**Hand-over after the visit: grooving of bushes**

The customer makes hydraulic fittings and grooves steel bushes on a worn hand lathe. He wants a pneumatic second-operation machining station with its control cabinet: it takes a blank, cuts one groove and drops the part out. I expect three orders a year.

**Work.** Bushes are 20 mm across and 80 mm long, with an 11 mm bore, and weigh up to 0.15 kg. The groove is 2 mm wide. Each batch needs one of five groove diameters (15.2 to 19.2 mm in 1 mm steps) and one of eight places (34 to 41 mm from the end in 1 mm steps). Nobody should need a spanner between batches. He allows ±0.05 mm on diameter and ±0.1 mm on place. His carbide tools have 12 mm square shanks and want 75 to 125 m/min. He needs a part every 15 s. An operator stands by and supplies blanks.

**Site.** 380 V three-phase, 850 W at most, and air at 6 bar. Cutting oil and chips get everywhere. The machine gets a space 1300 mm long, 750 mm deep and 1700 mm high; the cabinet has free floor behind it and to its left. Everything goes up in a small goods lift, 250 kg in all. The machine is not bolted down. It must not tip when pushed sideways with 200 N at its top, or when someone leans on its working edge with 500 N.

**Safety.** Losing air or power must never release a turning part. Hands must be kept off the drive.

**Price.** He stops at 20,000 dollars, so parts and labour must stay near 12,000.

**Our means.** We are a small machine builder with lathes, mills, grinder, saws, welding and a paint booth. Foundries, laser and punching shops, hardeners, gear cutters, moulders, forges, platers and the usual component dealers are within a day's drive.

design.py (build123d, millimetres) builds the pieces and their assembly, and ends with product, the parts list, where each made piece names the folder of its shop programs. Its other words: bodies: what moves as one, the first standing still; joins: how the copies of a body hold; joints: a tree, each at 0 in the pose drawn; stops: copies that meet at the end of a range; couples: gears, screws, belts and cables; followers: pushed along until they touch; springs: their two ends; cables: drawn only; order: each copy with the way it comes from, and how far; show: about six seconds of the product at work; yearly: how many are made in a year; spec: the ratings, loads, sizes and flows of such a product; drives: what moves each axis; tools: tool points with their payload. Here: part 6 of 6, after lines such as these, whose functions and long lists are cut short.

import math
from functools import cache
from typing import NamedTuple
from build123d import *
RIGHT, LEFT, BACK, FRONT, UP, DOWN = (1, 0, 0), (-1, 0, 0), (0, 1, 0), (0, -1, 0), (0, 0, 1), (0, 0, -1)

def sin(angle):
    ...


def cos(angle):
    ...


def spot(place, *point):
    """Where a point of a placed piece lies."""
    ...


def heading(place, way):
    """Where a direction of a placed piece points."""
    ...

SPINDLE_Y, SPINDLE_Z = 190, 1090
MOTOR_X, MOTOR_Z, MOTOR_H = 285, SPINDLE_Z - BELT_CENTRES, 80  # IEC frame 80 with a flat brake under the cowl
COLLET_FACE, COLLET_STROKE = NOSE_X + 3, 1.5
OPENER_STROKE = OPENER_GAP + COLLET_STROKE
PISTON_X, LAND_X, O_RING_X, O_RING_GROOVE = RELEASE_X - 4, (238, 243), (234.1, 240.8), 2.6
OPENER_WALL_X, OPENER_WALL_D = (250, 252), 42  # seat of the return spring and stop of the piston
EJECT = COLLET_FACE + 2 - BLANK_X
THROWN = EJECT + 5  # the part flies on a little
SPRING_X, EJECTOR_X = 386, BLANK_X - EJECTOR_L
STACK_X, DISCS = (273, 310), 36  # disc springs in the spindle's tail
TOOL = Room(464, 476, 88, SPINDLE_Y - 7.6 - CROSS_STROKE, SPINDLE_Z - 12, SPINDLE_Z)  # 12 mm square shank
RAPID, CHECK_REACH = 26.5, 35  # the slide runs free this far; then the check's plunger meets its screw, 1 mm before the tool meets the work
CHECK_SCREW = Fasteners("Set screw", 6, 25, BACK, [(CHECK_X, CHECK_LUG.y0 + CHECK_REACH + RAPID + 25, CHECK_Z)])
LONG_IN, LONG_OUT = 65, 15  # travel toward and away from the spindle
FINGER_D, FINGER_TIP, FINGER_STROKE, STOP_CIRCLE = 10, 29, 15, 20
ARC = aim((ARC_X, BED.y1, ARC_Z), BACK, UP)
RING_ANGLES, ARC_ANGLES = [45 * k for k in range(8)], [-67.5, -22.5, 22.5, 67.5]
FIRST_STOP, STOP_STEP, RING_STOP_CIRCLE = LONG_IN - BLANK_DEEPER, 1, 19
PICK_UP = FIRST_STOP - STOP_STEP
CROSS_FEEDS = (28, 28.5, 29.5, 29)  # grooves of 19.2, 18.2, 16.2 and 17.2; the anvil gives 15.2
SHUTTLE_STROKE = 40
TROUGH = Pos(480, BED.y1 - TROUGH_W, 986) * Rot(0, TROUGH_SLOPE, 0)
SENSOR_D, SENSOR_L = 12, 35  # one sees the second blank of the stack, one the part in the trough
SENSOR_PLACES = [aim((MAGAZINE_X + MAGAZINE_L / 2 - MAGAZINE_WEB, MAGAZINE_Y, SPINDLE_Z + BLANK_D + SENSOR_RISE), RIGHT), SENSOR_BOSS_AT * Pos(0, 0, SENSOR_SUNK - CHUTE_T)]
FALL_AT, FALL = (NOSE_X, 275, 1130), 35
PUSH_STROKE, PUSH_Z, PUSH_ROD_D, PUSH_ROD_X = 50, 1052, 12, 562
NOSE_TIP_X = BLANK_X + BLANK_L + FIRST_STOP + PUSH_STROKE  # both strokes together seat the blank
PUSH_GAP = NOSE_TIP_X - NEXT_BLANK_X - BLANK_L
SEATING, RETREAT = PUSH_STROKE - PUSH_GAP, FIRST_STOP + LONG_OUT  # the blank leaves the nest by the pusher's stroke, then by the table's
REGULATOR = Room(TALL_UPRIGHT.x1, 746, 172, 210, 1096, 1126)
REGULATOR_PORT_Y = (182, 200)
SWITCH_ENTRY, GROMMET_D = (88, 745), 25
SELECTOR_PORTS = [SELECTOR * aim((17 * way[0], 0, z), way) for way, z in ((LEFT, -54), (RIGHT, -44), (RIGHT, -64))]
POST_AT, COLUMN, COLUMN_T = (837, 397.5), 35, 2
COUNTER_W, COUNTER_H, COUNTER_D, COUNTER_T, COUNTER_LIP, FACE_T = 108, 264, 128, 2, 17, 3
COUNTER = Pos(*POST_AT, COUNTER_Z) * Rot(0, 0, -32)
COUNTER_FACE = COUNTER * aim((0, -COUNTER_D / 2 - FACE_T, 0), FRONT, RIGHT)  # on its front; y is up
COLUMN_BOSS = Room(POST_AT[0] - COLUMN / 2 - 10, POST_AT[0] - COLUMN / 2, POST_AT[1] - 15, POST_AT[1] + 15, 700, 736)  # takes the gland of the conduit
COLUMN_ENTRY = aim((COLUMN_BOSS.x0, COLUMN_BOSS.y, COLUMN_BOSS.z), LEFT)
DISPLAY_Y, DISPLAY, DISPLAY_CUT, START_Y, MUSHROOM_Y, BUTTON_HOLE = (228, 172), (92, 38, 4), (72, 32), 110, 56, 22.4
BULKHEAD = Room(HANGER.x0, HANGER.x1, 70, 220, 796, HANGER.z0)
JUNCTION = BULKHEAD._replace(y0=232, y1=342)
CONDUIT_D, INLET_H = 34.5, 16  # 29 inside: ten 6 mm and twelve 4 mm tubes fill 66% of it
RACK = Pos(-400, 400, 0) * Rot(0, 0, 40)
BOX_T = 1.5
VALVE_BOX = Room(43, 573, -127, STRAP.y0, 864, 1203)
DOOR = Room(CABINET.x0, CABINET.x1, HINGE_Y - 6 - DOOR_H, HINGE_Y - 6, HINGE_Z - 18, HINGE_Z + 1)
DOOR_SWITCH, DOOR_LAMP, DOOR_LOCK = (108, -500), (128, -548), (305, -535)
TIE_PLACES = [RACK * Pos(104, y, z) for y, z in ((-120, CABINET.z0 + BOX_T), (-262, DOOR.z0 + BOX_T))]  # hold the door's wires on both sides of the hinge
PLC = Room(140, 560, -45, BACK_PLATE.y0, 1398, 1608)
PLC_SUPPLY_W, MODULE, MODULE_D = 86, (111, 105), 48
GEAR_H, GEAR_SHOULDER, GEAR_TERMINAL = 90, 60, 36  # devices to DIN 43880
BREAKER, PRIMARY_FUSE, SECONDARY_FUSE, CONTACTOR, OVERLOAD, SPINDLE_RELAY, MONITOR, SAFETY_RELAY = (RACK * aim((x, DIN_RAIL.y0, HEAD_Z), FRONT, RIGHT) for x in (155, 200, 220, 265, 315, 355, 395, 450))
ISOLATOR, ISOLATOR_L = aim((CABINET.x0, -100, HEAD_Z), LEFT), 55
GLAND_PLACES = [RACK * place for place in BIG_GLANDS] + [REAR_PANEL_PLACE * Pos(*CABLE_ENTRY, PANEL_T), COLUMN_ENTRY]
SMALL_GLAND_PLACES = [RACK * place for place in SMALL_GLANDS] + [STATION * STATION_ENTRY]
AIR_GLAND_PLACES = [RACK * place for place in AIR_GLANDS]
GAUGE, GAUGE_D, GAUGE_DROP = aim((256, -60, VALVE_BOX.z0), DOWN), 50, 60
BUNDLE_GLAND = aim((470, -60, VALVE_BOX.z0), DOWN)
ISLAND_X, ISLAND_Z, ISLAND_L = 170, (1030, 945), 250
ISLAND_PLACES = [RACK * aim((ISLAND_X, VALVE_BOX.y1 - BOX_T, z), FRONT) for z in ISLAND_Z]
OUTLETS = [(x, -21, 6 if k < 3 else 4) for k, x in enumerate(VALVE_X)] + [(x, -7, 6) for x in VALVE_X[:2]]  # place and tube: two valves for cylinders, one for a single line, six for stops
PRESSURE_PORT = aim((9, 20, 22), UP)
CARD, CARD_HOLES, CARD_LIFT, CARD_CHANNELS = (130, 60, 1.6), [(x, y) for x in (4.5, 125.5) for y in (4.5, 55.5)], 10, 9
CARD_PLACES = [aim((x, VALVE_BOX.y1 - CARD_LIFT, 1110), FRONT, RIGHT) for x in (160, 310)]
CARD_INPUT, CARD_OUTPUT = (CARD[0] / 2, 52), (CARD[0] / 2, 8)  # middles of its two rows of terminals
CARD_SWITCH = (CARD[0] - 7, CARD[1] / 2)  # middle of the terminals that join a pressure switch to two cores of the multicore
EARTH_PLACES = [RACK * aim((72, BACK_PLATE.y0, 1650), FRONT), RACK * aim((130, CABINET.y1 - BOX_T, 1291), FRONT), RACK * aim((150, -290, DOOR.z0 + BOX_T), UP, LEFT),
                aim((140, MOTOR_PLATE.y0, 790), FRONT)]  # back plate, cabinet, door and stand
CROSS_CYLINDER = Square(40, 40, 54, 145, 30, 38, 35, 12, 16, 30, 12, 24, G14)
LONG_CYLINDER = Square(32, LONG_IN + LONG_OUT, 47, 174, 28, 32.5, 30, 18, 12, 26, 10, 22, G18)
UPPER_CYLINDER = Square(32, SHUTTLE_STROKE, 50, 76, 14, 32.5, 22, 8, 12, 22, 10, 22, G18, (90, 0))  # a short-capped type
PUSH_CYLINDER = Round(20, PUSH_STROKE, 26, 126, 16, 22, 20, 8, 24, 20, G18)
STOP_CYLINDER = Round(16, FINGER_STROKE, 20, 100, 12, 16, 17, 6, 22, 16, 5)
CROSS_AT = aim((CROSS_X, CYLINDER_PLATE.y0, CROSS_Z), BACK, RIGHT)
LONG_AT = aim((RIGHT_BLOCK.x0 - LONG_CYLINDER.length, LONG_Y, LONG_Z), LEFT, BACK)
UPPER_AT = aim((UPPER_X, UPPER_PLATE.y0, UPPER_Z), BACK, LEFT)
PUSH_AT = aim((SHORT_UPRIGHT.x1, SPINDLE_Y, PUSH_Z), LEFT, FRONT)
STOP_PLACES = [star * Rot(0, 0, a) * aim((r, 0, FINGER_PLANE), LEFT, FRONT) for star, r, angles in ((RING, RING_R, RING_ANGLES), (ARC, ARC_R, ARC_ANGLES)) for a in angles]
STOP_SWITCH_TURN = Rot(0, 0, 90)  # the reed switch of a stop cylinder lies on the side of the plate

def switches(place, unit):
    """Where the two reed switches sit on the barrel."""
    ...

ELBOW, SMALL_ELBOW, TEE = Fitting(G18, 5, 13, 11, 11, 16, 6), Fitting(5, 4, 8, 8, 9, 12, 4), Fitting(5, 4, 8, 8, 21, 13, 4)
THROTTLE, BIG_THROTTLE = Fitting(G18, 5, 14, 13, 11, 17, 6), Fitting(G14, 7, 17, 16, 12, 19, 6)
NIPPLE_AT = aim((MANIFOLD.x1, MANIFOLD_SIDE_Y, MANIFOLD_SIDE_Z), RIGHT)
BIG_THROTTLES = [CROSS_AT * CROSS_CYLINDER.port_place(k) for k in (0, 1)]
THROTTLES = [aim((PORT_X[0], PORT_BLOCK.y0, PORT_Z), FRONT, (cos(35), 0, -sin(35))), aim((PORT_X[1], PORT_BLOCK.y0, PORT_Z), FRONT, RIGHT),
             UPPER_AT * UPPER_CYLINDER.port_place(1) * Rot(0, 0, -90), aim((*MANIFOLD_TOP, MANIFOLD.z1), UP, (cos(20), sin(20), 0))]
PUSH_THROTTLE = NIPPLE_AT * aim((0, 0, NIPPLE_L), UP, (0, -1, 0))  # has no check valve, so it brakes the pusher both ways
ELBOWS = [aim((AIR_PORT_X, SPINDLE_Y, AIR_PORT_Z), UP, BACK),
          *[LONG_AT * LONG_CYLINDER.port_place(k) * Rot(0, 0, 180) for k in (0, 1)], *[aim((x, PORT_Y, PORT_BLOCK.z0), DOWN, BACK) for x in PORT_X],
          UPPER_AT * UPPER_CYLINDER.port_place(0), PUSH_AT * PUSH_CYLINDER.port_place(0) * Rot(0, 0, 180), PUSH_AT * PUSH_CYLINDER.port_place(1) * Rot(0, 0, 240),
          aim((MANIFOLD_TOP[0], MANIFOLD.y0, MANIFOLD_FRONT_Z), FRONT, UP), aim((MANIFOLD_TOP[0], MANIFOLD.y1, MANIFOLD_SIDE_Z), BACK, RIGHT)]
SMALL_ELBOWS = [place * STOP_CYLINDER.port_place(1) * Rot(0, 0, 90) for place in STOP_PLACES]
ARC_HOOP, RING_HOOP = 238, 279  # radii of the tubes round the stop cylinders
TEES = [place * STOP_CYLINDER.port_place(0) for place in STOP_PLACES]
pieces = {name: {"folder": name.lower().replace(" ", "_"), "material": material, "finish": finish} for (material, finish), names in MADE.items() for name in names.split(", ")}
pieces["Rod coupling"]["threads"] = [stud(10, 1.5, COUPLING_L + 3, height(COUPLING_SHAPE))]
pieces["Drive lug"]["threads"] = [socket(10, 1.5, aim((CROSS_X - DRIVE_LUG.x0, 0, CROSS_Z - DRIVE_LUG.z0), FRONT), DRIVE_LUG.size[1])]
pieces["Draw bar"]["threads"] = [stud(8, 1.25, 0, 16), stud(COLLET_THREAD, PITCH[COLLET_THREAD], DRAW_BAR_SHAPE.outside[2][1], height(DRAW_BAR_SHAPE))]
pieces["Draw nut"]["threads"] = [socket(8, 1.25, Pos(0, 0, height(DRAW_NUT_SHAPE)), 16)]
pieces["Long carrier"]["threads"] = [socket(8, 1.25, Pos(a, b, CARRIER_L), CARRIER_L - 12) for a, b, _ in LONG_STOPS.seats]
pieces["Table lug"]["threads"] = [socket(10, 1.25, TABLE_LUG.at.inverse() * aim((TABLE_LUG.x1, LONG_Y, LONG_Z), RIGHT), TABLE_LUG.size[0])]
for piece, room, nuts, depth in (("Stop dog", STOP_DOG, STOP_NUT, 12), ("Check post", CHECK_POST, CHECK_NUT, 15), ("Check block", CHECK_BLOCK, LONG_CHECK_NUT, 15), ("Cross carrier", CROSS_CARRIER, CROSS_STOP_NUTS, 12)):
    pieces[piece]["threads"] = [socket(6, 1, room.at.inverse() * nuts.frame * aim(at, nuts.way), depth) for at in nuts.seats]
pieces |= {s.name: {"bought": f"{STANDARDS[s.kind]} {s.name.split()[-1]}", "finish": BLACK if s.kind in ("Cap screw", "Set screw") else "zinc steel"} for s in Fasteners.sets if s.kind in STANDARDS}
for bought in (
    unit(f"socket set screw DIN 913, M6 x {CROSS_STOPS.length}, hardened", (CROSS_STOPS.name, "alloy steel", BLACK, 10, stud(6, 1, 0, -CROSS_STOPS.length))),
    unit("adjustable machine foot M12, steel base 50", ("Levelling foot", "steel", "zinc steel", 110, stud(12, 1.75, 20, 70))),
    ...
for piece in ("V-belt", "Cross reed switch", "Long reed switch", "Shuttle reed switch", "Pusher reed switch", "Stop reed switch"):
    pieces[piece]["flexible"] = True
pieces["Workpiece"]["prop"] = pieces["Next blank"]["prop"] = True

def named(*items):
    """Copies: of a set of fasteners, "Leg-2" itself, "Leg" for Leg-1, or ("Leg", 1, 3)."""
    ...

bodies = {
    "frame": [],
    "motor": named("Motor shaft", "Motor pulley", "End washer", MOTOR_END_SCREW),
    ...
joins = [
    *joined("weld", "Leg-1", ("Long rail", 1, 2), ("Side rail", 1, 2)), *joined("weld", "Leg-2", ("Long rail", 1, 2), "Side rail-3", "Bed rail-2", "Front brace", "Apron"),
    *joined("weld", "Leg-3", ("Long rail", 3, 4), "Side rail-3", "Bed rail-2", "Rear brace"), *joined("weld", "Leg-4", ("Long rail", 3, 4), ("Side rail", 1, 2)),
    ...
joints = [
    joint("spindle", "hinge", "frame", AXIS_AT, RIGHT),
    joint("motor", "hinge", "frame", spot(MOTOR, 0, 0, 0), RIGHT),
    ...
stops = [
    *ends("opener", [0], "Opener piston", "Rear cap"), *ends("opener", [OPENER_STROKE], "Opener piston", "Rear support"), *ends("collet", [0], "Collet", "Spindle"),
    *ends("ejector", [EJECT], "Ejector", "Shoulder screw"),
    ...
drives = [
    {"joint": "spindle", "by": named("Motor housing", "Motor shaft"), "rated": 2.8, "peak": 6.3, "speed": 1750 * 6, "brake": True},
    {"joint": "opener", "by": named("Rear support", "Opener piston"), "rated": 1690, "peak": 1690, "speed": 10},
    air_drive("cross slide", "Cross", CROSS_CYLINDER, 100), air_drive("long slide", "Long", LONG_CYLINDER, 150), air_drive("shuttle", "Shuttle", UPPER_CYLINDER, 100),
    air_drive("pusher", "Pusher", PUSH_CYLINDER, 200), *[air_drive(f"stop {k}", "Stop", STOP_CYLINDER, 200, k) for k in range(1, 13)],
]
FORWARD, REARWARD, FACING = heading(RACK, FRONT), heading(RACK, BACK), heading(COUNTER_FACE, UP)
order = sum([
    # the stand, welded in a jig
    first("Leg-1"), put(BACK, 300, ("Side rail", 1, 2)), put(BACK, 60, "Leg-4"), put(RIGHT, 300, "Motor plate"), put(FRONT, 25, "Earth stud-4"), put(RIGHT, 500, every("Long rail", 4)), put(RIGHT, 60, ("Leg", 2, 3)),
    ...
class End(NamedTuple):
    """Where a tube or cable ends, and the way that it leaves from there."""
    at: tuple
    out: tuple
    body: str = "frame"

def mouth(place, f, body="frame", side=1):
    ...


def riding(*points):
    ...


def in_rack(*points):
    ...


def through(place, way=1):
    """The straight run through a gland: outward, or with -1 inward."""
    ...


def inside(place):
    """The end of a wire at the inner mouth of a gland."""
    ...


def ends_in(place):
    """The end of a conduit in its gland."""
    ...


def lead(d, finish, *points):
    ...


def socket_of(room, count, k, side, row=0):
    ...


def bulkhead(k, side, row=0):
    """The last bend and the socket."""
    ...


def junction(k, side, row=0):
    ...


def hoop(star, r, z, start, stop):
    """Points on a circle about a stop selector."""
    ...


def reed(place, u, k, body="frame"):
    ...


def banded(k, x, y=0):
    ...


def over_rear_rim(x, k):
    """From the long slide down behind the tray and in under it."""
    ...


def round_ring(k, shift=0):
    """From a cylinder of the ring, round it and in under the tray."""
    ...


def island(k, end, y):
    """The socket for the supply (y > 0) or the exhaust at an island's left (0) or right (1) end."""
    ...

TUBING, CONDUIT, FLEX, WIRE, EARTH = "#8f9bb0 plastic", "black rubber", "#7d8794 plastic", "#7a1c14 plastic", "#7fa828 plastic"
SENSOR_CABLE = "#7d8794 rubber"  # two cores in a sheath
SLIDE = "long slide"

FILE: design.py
tubes = [
    lead(6, TUBING, mouth(BIG_THROTTLES[1], BIG_THROTTLE), banded(0, -3), (570, -84, 762), (618, -35, 722), (645, 45, 735), *bulkhead(0, 0)),
    lead(6, TUBING, mouth(BIG_THROTTLES[0], BIG_THROTTLE), (520, -36, 886), (558, -24, 855), (572, -12, 795), (595, 25, 750), (632, 85, 748), *bulkhead(1, 0)),
    lead(6, TUBING, mouth(THROTTLES[0], THROTTLE), (700, 72, 918), (770, 58, 935), (822, 25, 938), banded(1, -3), banded(2, -3), (802, -34, 784), (760, -26, 770), (725, 15, 770), (680, 70, 750), *bulkhead(2, 0)),
    lead(6, TUBING, mouth(THROTTLES[1], THROTTLE), (795, 70, 946), (832, 28, 942), banded(1, 3), banded(2, 3), (806, -34, 777), (760, -24, 762), (727, 18, 762), (684, 80, 742), *bulkhead(3, 0)),
    lead(6, TUBING, mouth(ELBOWS[1], ELBOW), mouth(ELBOWS[4], ELBOW)),
    lead(6, TUBING, mouth(ELBOWS[2], ELBOW), (855, 158, 908), (740, 172, 896), (668, 165, 905), mouth(ELBOWS[3], ELBOW)),
    lead(6, TUBING, mouth(ELBOWS[0], ELBOW), (238, 255, 1125), (222, 315, 1020), (222, 390, 915), (290, 405, 835), (560, 400, 780), (635, 320, 750), *bulkhead(8, 0)),
    lead(6, TUBING, End(spot(SELECTOR_PORTS[0], 0, 0, 20), LEFT), (548, -42, 762), (575, -32, 728), (615, 25, 712), (640, 105, 730), *bulkhead(4, 0)),
    lead(6, TUBING, End(spot(SELECTOR_PORTS[1], 0, 0, 20), RIGHT), (680, -20, 786), (662, 30, 765), (640, 110, 745), *bulkhead(5, 0)),
    lead(6, TUBING, End(spot(SELECTOR_PORTS[2], 0, 0, 20), RIGHT), (680, -24, 758), (664, 28, 735), (645, 125, 735), *bulkhead(6, 0)),
    lead(6, TUBING, mouth(THROTTLES[2], THROTTLE, SLIDE), *riding((668, 135, 1190), (672, 175, 1236), (705, 230, 1245), (752, 262, 1190), (772, 310, 1060)), *over_rear_rim(790, 0), (808, 250, 765), *bulkhead(8, 1, 1)),
    lead(6, TUBING, mouth(ELBOWS[5], ELBOW, SLIDE), *riding((710, 122, 1195), (706, 112, 1232), (698, 138, 1250)), mouth(ELBOWS[8], ELBOW, SLIDE)),
    lead(6, TUBING, mouth(THROTTLES[3], THROTTLE, SLIDE), *riding((755, 208, 1222), (778, 250, 1170), (780, 314, 1060)), *over_rear_rim(797, 1), (815, 245, 760), *bulkhead(7, 1, 1)),
    lead(6, TUBING, mouth(PUSH_THROTTLE, THROTTLE, SLIDE), *riding((778, 215, 1145), (784, 240, 1103)), mouth(ELBOWS[6], ELBOW, SLIDE)),
    lead(6, TUBING, End((REGULATOR.x1 + 12, REGULATOR_PORT_Y[0], 1117), RIGHT, SLIDE), *riding((792, 184, 1145), (790, 210, 1192), (755, 226, 1207)), mouth(ELBOWS[9], ELBOW, SLIDE)),
    lead(6, TUBING, End((REGULATOR.x1 + 12, REGULATOR_PORT_Y[1], 1117), RIGHT, SLIDE), *riding((800, 222, 1112), (806, 275, 1085), (792, 320, 1050)), *over_rear_rim(804, 2), (822, 240, 755), *bulkhead(6, 1, 1)),
    lead(6, TUBING, mouth(ELBOWS[7], ELBOW, SLIDE), *riding((945, 205, 1082), (990, 228, 1103)), (1010, 300, 1080), (990, 375, 985), (925, 410, 890), (890, 410, 770), (865, 370, 700), (840, 250, 720), *bulkhead(5, 1, 1)),
]
for k in range(8):
    y = socket_of(BULKHEAD, 9, k, 1).at[1]
    tubes.append(lead(4, TUBING, mouth(SMALL_ELBOWS[k], SMALL_ELBOW), *round_ring(k), (950, y, 748 - 2 * k), (875, y, 690 - 2 * k), (818, y, 715), *bulkhead(k, 1)))
for k, angle in enumerate(ARC_ANGLES):
    rim = hoop(ARC, ARC_HOOP, -9 + 4 * k, angle + 9, 88)
    tubes.append(lead(4, TUBING, mouth(SMALL_ELBOWS[8 + k], SMALL_ELBOW), *rim, (650 + 5 * k, 385, 925), (650 + 5 * k, 392, 830), (645 + 4 * k, 310, 770), *bulkhead(8 - k, 0, 1)))
IN_CONDUIT = {6: [(11.5, 36 * k) for k in range(10)], 4: [(6.2, 40 * k) for k in range(9)] + [(2.4, 120 * k) for k in range(3)]}  # where each tube lies: radius and angle
for d, ways in IN_CONDUIT.items():
    for (x, z), (r, a) in zip([(ISLAND_X + x, z + y) for z in ISLAND_Z for x, y, tube in OUTLETS if tube == d], ways):
        gx, gy, gz = spot(BUNDLE_GLAND, r * cos(a), r * sin(a), -12)
        tubes.append(lead(d, TUBING, *in_rack(End((x, VALVE_BOX.y1 - BOX_T - 64, z), FRONT), End((x + 24, gy - 44, z), RIGHT), (gx - 14, gy - 22, z - (z - gz) / 5), End((gx, gy, gz), UP))))
# The rod ends of the stop cylinders hang on two ring mains. The eighteenth valve vents them while a finger goes in, and fills them to draw the fingers back.
tubes += [lead(4, TUBING, mouth(TEES[a], TEE, side=-1), mouth(TEES[b], TEE)) for a, b in ((5, 6), (6, 7), (7, 0), (0, 1), (1, 2), (2, 3), (3, 4), (8, 9), (9, 10), (10, 11))]
tubes += [
    lead(4, TUBING, mouth(TEES[4], TEE, side=-1), (1075, 205, 765), (1020, 215, 735), (940, 205, 700), (860, 197, 700), *bulkhead(8, 1)),
    lead(4, TUBING, mouth(TEES[5], TEE), (1072, 235, 785), (1020, 225, 750), (940, 190, 720), (860, 150, 720), *bulkhead(4, 1, 1)),
    lead(4, TUBING, mouth(TEES[8], TEE), (275, 398, 960), (320, 410, 850), (560, 410, 770), (628, 300, 740), *bulkhead(3, 0, 1)),
    lead(4, TUBING, mouth(TEES[11], TEE, side=-1), (552, 398, 970), (590, 402, 850), (622, 330, 765), *bulkhead(4, 0, 1)),
    lead(CONDUIT_D, CONDUIT, End((BULKHEAD.x, BULKHEAD.y, BULKHEAD.z0 - INLET_H), DOWN), (705, 205, 690), (650, 310, 695), (570, 435, 700), (380, 520, 670), (130, 605, 660), (12, 652, 735), *ends_in(RACK * BUNDLE_GLAND)),
    *[lead(8, TUBING, island(0, 1, y), *in_rack((ISLAND_X + ISLAND_L + 58 + y, -18.5, sum(ISLAND_Z) / 2)), island(1, 1, y)) for y in (12, -12)],  # supply and exhaust of the second island
    lead(8, TUBING, island(1, 0, 12), *in_rack((122, -32, 930), (160, -56, 898), (232, -60, 902)), inside(RACK * GAUGE)),
    lead(8, CONDUIT, *in_rack((14, 300, 5), (8, 120, 40), (-24, 60, 150), (-28, 52, 260), (-28, 50, 560), (-28, 52, 840), (-32, 60, 950), (-58, 84, 1030), End((-66, 54, 1062), BACK))),
    lead(8, TUBING, *in_rack(End((-103, 48, 1080), BACK), (-75, 85, 1088), (-20, 80, 1095), (12, 40, 1095), (6, -5, 1095), (-8, -38, 1095)), *through(AIR_GLAND_PLACES[0], -1), *in_rack((110, -38, 1068)), island(0, 0, 12)),
    lead(8, TUBING, island(0, 0, -12), *in_rack((108, -40, 1028)), through(AIR_GLAND_PLACES[1])[0], through(AIR_GLAND_PLACES[1], -1)[0]),  # exhaust
]

# 380 V three-phase, 6 A: mains cable, lockable isolator, breaker, contactor, overload relay, conduit 1, motor switch, motor (1.5 A, 7 A at start).
#   The motor's spring brake hangs on its terminals by a rectifier: whenever the motor is off, it stops the spindle within 0.4 s.
# Earth: mains cable to the back plate's stud, on to the cabinet's and the door's; in conduit 1 to the motor switch, the motor and the stand's stud.
# 220 V, 0.7 A from one phase and neutral: the PLC supply by the terminal strip's 2 A fuse, the transformer (0.09 A) by the primary fuse, T 125 mA.
# 24 V AC, 0.8 A from the transformer, by the secondary fuse, T 1 A: in series the contacts of safety relay, spindle relay and overload relay, and the contactor's coil (0.2 A, 1.25 A as it pulls in).
# 24 V DC, 4 A from the PLC supply, 2.5 A used:
#   a PLC output drives the spindle relay (0.02 A) through the Stop button's NC contact, by conduit 3. The PLC drops it for each part change and at Stop, and sets it only after Start;
#   the standstill monitor (0.13 A) senses the motor's windings by three cores of conduit 1. One contact tells the PLC, the other lies in series with the opener's valve, so the collet opens only at rest;
#   the mushroom's two NC contacts reach the safety relay by conduit 2. That cuts the contactor, the dump valve (0.13 A) and the PLC's outputs,
#   and pulls in again, after a stop or a power cut, only by the reset button on the door;
#   18 valve coils (0.08 A each) by the PLC's 0.5 A outputs, two multicores and the valve cards; counters (0.08 A each) and cycle button by conduit 2; lamp on the door;
#   29 inputs: 20 reed switches, two proximity switches, Start and Stop by the junction box and conduit 3; two pressure switches (supply, opener vented) by the valve cards and the multicores; cycle button, monitor, safety relay.
# Air, 6 bar: filter regulator, dump valve, valve islands, 22 tubes in one conduit, bulkhead, cylinders. The selector valve lies behind the opener's valve, and can only keep the collet shut.
# The regulator on the loader lowers the pressure of the pusher's return stroke. Cores and ferrules are drawn as one line a cable


def terminal(device, top, x=0):
    return End(spot(device, x, GEAR_TERMINAL if top else -GEAR_TERMINAL, GEAR_SHOULDER), FORWARD)


def jumper(d, finish, top, a, b, reach=24):
    """A wire in front of the switchgear, between two upper or two lower terminals, each given as (device, x)."""
    start, end = (terminal(device, top, x) for device, x in (a, b))
    return lead(d, finish, start, tuple((Vector(start.at) + Vector(end.at)) / 2 + Vector(FORWARD) * reach), end)


def isolator(top):
    return End(spot(RACK * ISOLATOR, 0, -15 if top else 15, -BOX_T - ISOLATOR_L), heading(RACK, RIGHT))


def earth(k, body="frame"):
    return End(spot(EARTH_PLACES[k], 18, 0, 6.1), heading(EARTH_PLACES[k], RIGHT), body)


def tied(mount, k, body):
    return End(spot(TIE_PLACES[mount], 6 * k - 3, 0, 6.5), FORWARD, body)


def card(k, at):
    return in_rack(End(spot(CARD_PLACES[k], *at, CARD[2]), FRONT))[0]


def plc(x, z):
    return in_rack(End((x, PLC.y0 - MODULE_D + 14, z), FRONT))[0]


def to_door(k, at, height):
    """Through the ties on both sides of the hinge to a device on the door."""
    (x, y), z = at, DOOR.z0 + BOX_T + height
    return [tied(0, k, "frame"), *in_rack((101 + 6 * k, -170, 1318)), tied(1, k, "door"), *in_rack(End((x, y + 60, z + 28), None, "door"), End((x, y, z), UP, "door"))]


wires = [
    lead(14, CONDUIT, *in_rack((32, 320, 8), (24, 125, 40), (-6, 66, 150), (-11, 57, 260), (-12, 55, 700), (-24, 62, 1095), (-26, 58, 1300), (-62, 10, 1460), (-82, -50, 1590), (-78, -55, 1760), (-40, -70, 1905),
                               (50, -80, 1960)), *ends_in(GLAND_PLACES[3])),
    lead(5, CONDUIT, inside(GLAND_PLACES[3]), *in_rack((98, -92, 1812)), isolator(True)),
    lead(5, CONDUIT, isolator(False), *in_rack((98, -104, 1772), (128, -106, 1808)), terminal(BREAKER, True, -14)),
    jumper(4, CONDUIT, False, (BREAKER, 14), (CONTACTOR, -14), 34), jumper(4, CONDUIT, True, (CONTACTOR, 0), (OVERLOAD, -14)),
    lead(3, WIRE, terminal(BREAKER, False, -14), *in_rack((125, -100, 1715), (45, -70, 1625), (30, -55, 1540), (38, -58, 1485), End((57, -42, 1462), FRONT))),
    jumper(3, WIRE, False, (BREAKER, 0), (PRIMARY_FUSE, 0), 18),
    lead(3, WIRE, terminal(PRIMARY_FUSE, True), *in_rack((188, -116, 1790), (150, -112, 1700), (85, -70, 1610), End((68, -53, 1560), UP))),
    lead(3, WIRE, terminal(SECONDARY_FUSE, False), *in_rack((200, -108, 1705), (105, -75, 1610), End((78, -53, 1560), UP))),
    jumper(3, WIRE, True, (SECONDARY_FUSE, 0), (SAFETY_RELAY, 0), 50), jumper(3, WIRE, True, (SAFETY_RELAY, -14), (SPINDLE_RELAY, 0), 32), jumper(3, WIRE, True, (SPINDLE_RELAY, 0), (OVERLOAD, 14), 16),
    jumper(3, WIRE, False, (OVERLOAD, -14), (CONTACTOR, 14), 16),
    lead(3, WIRE, terminal(CONTACTOR, False), *in_rack((240, -110, 1700), (120, -75, 1612), End((88, -53, 1560), UP))),
    lead(3, WIRE, terminal(SPINDLE_RELAY, False), *in_rack((358, -100, 1690), (362, -104, 1620)), plc(367, 1597)),
    lead(3, WIRE, terminal(SPINDLE_RELAY, False), *in_rack((385, -128, 1705), (555, -128, 1640), (568, -112, 1520)), inside(GLAND_PLACES[2])),
    lead(3, WIRE, terminal(MONITOR, True), *in_rack((430, -118, 1818), (545, -105, 1740), (568, -92, 1610)), inside(GLAND_PLACES[0])),
    lead(3, WIRE, terminal(MONITOR, False, -14), *in_rack((383, -100, 1690), (385, -104, 1620)), plc(387, 1597)),
    lead(3, WIRE, terminal(MONITOR, False, 14), *in_rack((440, -104, 1705), (500, -104, 1625)), plc(510, 1597)),
    lead(4, FLEX, terminal(SAFETY_RELAY, False, 14), *in_rack((490, -110, 1712), (570, -112, 1625), (572, -96, 1545)), inside(GLAND_PLACES[1])),
    lead(3, EARTH, inside(GLAND_PLACES[3]), *in_rack((112, -62, 1770), (116, -40, 1680)), earth(0)),
    lead(3, EARTH, earth(0), *in_rack((102, -48, 1632), (50, -52, 1610), (20, -46, 1570), (18, -44, 1450), (20, -46, 1345), (70, -64, 1310), (150, -48, 1298), (170, -26, 1293)), earth(1)),
    lead(2.5, EARTH, earth(1), *in_rack((168, -36, 1286), (122, -80, 1284)), tied(0, 1.6, "frame"), *in_rack((112, -170, 1318)), tied(1, 1.6, "door"), earth(2, "door")),
    lead(3, EARTH, End((MOTOR_X - 83, 96, MOTOR_Z + 49), UP), (198, 130, 765), (186, 235, 788), earth(3)),
    lead(3, WIRE, *in_rack(End((90, -53, 1510), DOWN), (98, -62, 1485), End((97, -42, 1462), FRONT))),
    lead(3, WIRE, *in_rack(End((78, -35, 1418), DOWN), (88, -38, 1365), (190, -45, 1342), (235, -80, 1375), End((205, -81, 1440), FRONT))),
    lead(3, WIRE, terminal(SAFETY_RELAY, False, -14), *in_rack((425, -100, 1690), (412, -104, 1620)), plc(407, 1597)),
    lead(3, "#d8a830 plastic", plc(347, 1408), *in_rack((352, -92, 1378), (390, -50, 1352), (540, -45, 1356), (578, -60, 1450), (572, -62, 1640), (500, -100, 1718)), terminal(SAFETY_RELAY, False)),
    lead(9, CONDUIT, terminal(OVERLOAD, False), *in_rack((345, -118, 1712), (490, -104, 1668), (560, -84, 1600)), inside(GLAND_PLACES[0])),
    lead(14, CONDUIT, *through(GLAND_PLACES[0]), *in_rack((700, -80, 1542), (762, -80, 1468), (796, -80, 1350), (810, -80, 1200), (812, -85, 1000)), (265, 760, 740), (170, 530, 670), *ends_in(GLAND_PLACES[4])),
    lead(9, CONDUIT, inside(GLAND_PLACES[4]), (72, 300, 745), (62, 240, 772), (72, 110, 772), (88, 30, 750), End((SWITCH_ENTRY[0], -25, SWITCH_ENTRY[1] + 5), BACK)),
    lead(9, CONDUIT, End((SWITCH_ENTRY[0], -25, SWITCH_ENTRY[1] - 5), BACK), End((SWITCH_ENTRY[0], 8, SWITCH_ENTRY[1] - 5), BACK), (100, 62, 700), End((MOTOR_X - 132, 96, MOTOR_Z), LEFT)),
    lead(7, FLEX, plc(548, 1513), *in_rack((566, -104, 1520)), inside(GLAND_PLACES[1])),
    lead(14, CONDUIT, *through(GLAND_PLACES[1]), *in_rack((695, -84, 1505), (748, -88, 1440), (780, -92, 1330), (794, -94, 1190), (796, -100, 1000)), (350, 740, 760), (580, 520, 735), (725, 412, 720),
         *ends_in(COLUMN_ENTRY)),
    lead(6, FLEX, inside(COLUMN_ENTRY), End((POST_AT[0] + 4, POST_AT[1], COLUMN_BOSS.z + 30), UP), End(spot(COUNTER, 0, 0, 0), UP), End(spot(COUNTER, 0, 10, 24), DOWN)),
    *[lead(3, FLEX, End(spot(COUNTER, 0, 10, 24), UP), spot(COUNTER, 0, 26, y - 18), End(spot(COUNTER_FACE, 0, y, -depth), heading(COUNTER_FACE, DOWN)))
      for y, depth in ((MUSHROOM_Y + 12, 60 + FACE_T), (START_Y, 60 + FACE_T), (DISPLAY_Y[1], 60), (DISPLAY_Y[0], 60))],
    lead(7, FLEX, plc(437, 1408), *in_rack((462, -96, 1384), (550, -84, 1400), (566, -80, 1462)), inside(GLAND_PLACES[2])),
    lead(14, CONDUIT, *through(GLAND_PLACES[2]), *in_rack((700, -80, 1464), (748, -76, 1380), (762, -72, 1210), (775, -70, 1000)), (320, 730, 730), (590, 470, 740), (700, 400, 790), End((JUNCTION.x, JUNCTION.y1 - 12, 822), BACK)),
    lead(6, FLEX, plc(520, 1597), *in_rack((555, -105, 1603)), *through(SMALL_GLAND_PLACES[0]), *in_rack((709, -75, 1616), (758, -62, 1570), (735, -55, 1490), (725, -50, 1260), (685, -58, 1165)),
         *through(SMALL_GLAND_PLACES[3], -1), *in_rack((420, -55, 1168), (270, -55, 1165)), card(0, CARD_INPUT)),
    lead(6, FLEX, plc(276, 1408), *in_rack((288, -100, 1372), (330, -62, 1336), (520, -60, 1345)), *through(SMALL_GLAND_PLACES[1]), *in_rack((700, -72, 1380), (732, -62, 1335), (715, -62, 1200), (668, -60, 1128)),
         *through(SMALL_GLAND_PLACES[4], -1), *in_rack((450, -62, 1145)), card(1, CARD_INPUT)),
    lead(6, FLEX, terminal(SAFETY_RELAY, True, 14), *in_rack((505, -100, 1805), (582, -52, 1690), (590, -42, 1480), (566, -62, 1372)), *through(SMALL_GLAND_PLACES[2]),
         *in_rack((690, -60, 1335), (718, 10, 1290), (680, 72, 1240), (300, 50, 1235), (45, 50, 1232), (-6, 56, 1175), (-40, 88, 1114), (-108, 76, 1100), End((-129, 35, 1098), BACK))),
    *[lead(6, FLEX, card(k, CARD_OUTPUT), *in_rack((x + 16, -75, 1105), (x + 8, -110, z + 45), End((x, VALVE_BOX.y1 - BOX_T - 74, z + 16), FRONT))) for k, (x, z) in enumerate(zip((199, 343), ISLAND_Z))],
    *[lead(3, FLEX, End(spot(place * PRESSURE_PORT, 0, 0, 36), FORWARD), *in_rack((184, -90, z + 32), (198, -96, z + 55), (215 + 140 * k, -88, 1135), (275 + 150 * k, -55, 1134)), card(k, CARD_SWITCH)) for k, (place, z) in enumerate(zip(ISLAND_PLACES, ISLAND_Z))],
    lead(4, FLEX, terminal(SAFETY_RELAY, False), *in_rack((490, -92, 1705), (570, -44, 1630), (574, -36, 1440), (530, -36, 1338), (240, -45, 1330), (120, -62, 1322)), *to_door(0, DOOR_SWITCH, 60)),
    lead(4, FLEX, plc(246, 1408), *in_rack((215, -105, 1370), (128, -60, 1330)), *to_door(1, DOOR_LAMP, 36)),
    lead(6, FLEX, *through(SMALL_GLAND_PLACES[5]), (730, 15, 768), (700, 120, 752), (668, 225, 765), *junction(0, 0)),
    *[lead(3, CONDUIT, reed(CROSS_AT, CROSS_CYLINDER, k), (412, -75 - 50 * k, 900), (445, -112 - 12 * k, 868), (488, -127 - 4 * k, 850), banded(0, 2, 3 * k - 1.5),
           (575, -86 + 3 * k, 767), (622, -40 + 3 * k, 728), (652, 50, 722 - 3 * k), (648, 230, 745), *junction(1 + k, 0)) for k in (0, 1)],
    *[lead(3, CONDUIT, End(spot(switches(LONG_AT, LONG_CYLINDER)[k], -20.5, 0, 9), LEFT), (745 + 94 * k, 181, 935), (760 + 60 * k, 240, 905), (775, 340, 915), (772 + 4 * k, 395, 890), (775 + 4 * k, 385, 820), *junction(5 - k, 1)) for k in (0, 1)],
    *[lead(3, CONDUIT, reed(UPPER_AT, UPPER_CYLINDER, k, SLIDE), *riding((701, 150, 1116 - 4 * k), (701, 225, 1116 - 4 * k), (720, 290, 1085 - 4 * k), (765, 322, 1030)), *over_rear_rim(782, 2 + k), *junction(3 - k, 1)) for k in (0, 1)],
    *[lead(3, CONDUIT, reed(PUSH_AT, PUSH_CYLINDER, k, SLIDE), *riding((806 + 55 * k, 240, 1022), (808, 320, 1008)), *over_rear_rim(811, k), *junction(1 - k, 1)) for k in (0, 1)],
    lead(3, CONDUIT, End(spot(SENSOR_PLACES[0], 0, 0, SENSOR_L), RIGHT, SLIDE), *riding((690, 231, 1108), (708, 246, 1100), (724, 290, 1076), (765, 322, 1024)), *over_rear_rim(776, 4), (715, 310, 765), *junction(4, 0)),
    lead(3, CONDUIT, End(spot(SENSOR_PLACES[1], 0, 0, SENSOR_L), heading(TROUGH, DOWN)), End((561, 335, 882), BACK), End((563, 378, 898), BACK), (570, 402, 850), (630, 370, 795), *junction(5, 0)),
]
for k, place in enumerate(STOP_PLACES):
    if k < 8:
        run = [*round_ring(k, -2.5), (950, 205 + 4 * k, 745), (870, 235 + 4 * k, 722)] + (junction(k, 1, 1) if k < 6 else [(730, 245 + 3 * k, 745), *junction(k - 6, 0, 1)])
    else:
        run = [*hoop(ARC, ARC_HOOP + 3.5 * (-1) ** k, 2 * k - 23, ARC_ANGLES[k - 8] + 12, 88), (640 + 4 * k, 386, 925), (640 + 4 * k, 392, 830), (662, 350, 785), *junction(k - 6, 0, 1)]
    wires.append(lead(3, SENSOR_CABLE, reed(place * STOP_SWITCH_TURN, STOP_CYLINDER, 1), *run))
cables = tubes + wires

passages = [(spot(a, 0, 0, -2), spot(b, 0, 0, -2)) for a, b in ((THROTTLES[0], ELBOWS[3]), (THROTTLES[1], ELBOWS[4]), (THROTTLES[3], ELBOWS[8]), (NIPPLE_AT, ELBOWS[9]))]

product = {
    "name": "Pneumatic automated machining station",
    "yearly": 3,
    "pieces": pieces,
    "bodies": bodies,
    "joins": joins,
    "joints": joints,
    "stops": stops,
    "couples": [{"follows": "motor", "drive": "spindle", "between": named("Motor pulley", "Spindle pulley"), "belt": "V-belt-1"}],
    "followers": [{"joint": "collet", "between": named("Draw nut", "Release bearing"), "toward": -1},
                  {"joint": "feed check", "between": named("Cross check rod", CHECK_SCREW), "toward": 1}],

    "springs": [{"copy": "Disc spring stack-1", "from": ["spindle", [STACK_X[1], SPINDLE_Y, SPINDLE_Z]], "to": ["collet", [STACK_X[0], SPINDLE_Y, SPINDLE_Z]]},
                {"copy": "Return spring-1", "from": ["frame", [OPENER_WALL_X[0], SPINDLE_Y, SPINDLE_Z]], "to": ["opener", [LAND_X[1], SPINDLE_Y, SPINDLE_Z]]},
                {"copy": "Ejector spring-1", "from": ["collet", [SPRING_X, SPINDLE_Y, SPINDLE_Z]], "to": ["ejector", [EJECTOR_X, SPINDLE_Y, SPINDLE_Z]]}],
    "drives": drives,
    "tools": [{"on": "Grooving tool-1", "at": [TOOL.x, TOOL.y1, TOOL.z1], "payload_kg": 0.15}, {"on": "Push nose-1", "at": [NOSE_TIP_X, SPINDLE_Y, SPINDLE_Z], "payload_kg": 0.15}],
    "cables": cables,
    "order": order,
    "show": [
        {"move": {"long slide": LONG_OUT, "carrier": -LONG_OUT, "stop 1": FINGER_STROKE, "stop 9": FINGER_STROKE}, "seconds": 0.3},
        {"move": {"spindle": 900, "cross slide": RAPID}, "seconds": 0.5, "steady": True},
        {"move": {"spindle": 3960, "cross slide": CROSS_FEEDS[0]}, "seconds": 1.7, "steady": True},
        {"move": {"spindle": 4320, "cross slide": 0, "stop 9": 0}, "seconds": 0.5},
        {"move": {"long slide": -PICK_UP, "carrier": PICK_UP, "pusher": PUSH_STROKE - COLLET_STROKE}, "seconds": 0.6},
        {"move": {"long slide": -FIRST_STOP}, "seconds": 0.1},
        {"move": {"opener": OPENER_STROKE}, "seconds": 0.3},
        {"move": {"pusher": PUSH_STROKE - COLLET_STROKE - EJECT, "work.slide": EJECT, "ejector": EJECT}, "seconds": 0.3},
        {"move": {"pusher": 0, "work.slide": THROWN}, "seconds": 0.2},
        {"move": {"work.turn": FALL}, "seconds": 0.2},
        {"move": {"shuttle": -SHUTTLE_STROKE}, "seconds": 0.4},
        {"move": {"pusher": PUSH_GAP}, "seconds": 0.1},
        {"move": {"pusher": PUSH_STROKE - COLLET_STROKE - EJECT, "blank": SEATING - COLLET_STROKE - EJECT}, "seconds": 0.2},
        {"move": {"pusher": PUSH_STROKE - COLLET_STROKE, "blank": SEATING - COLLET_STROKE, "ejector": 0}, "seconds": 0.2},
        {"move": {"opener": 0, "pusher": PUSH_STROKE, "blank": SEATING}, "seconds": 0.3},
        {"move": {"pusher": 0, "long slide": LONG_OUT - STOP_STEP, "carrier": -LONG_OUT, "blank": SEATING + RETREAT - STOP_STEP, "work.slide": THROWN + RETREAT - STOP_STEP}, "seconds": 0.6},
        {"move": {"long slide": LONG_OUT, "blank": SEATING + RETREAT, "work.slide": THROWN + RETREAT}, "seconds": 0.1},
    ],
    "spec": {"grams": 206000, "volts": 380, "watts": 850,
             "loads": [{"in": name, "bar": 6} for name in named("Rear support", "Manifold", "Port block")],
             "flows": [{"of": "air", "bar": 6, "in": list(a), "out": list(b), "bore": 2} for a, b in passages]},
}
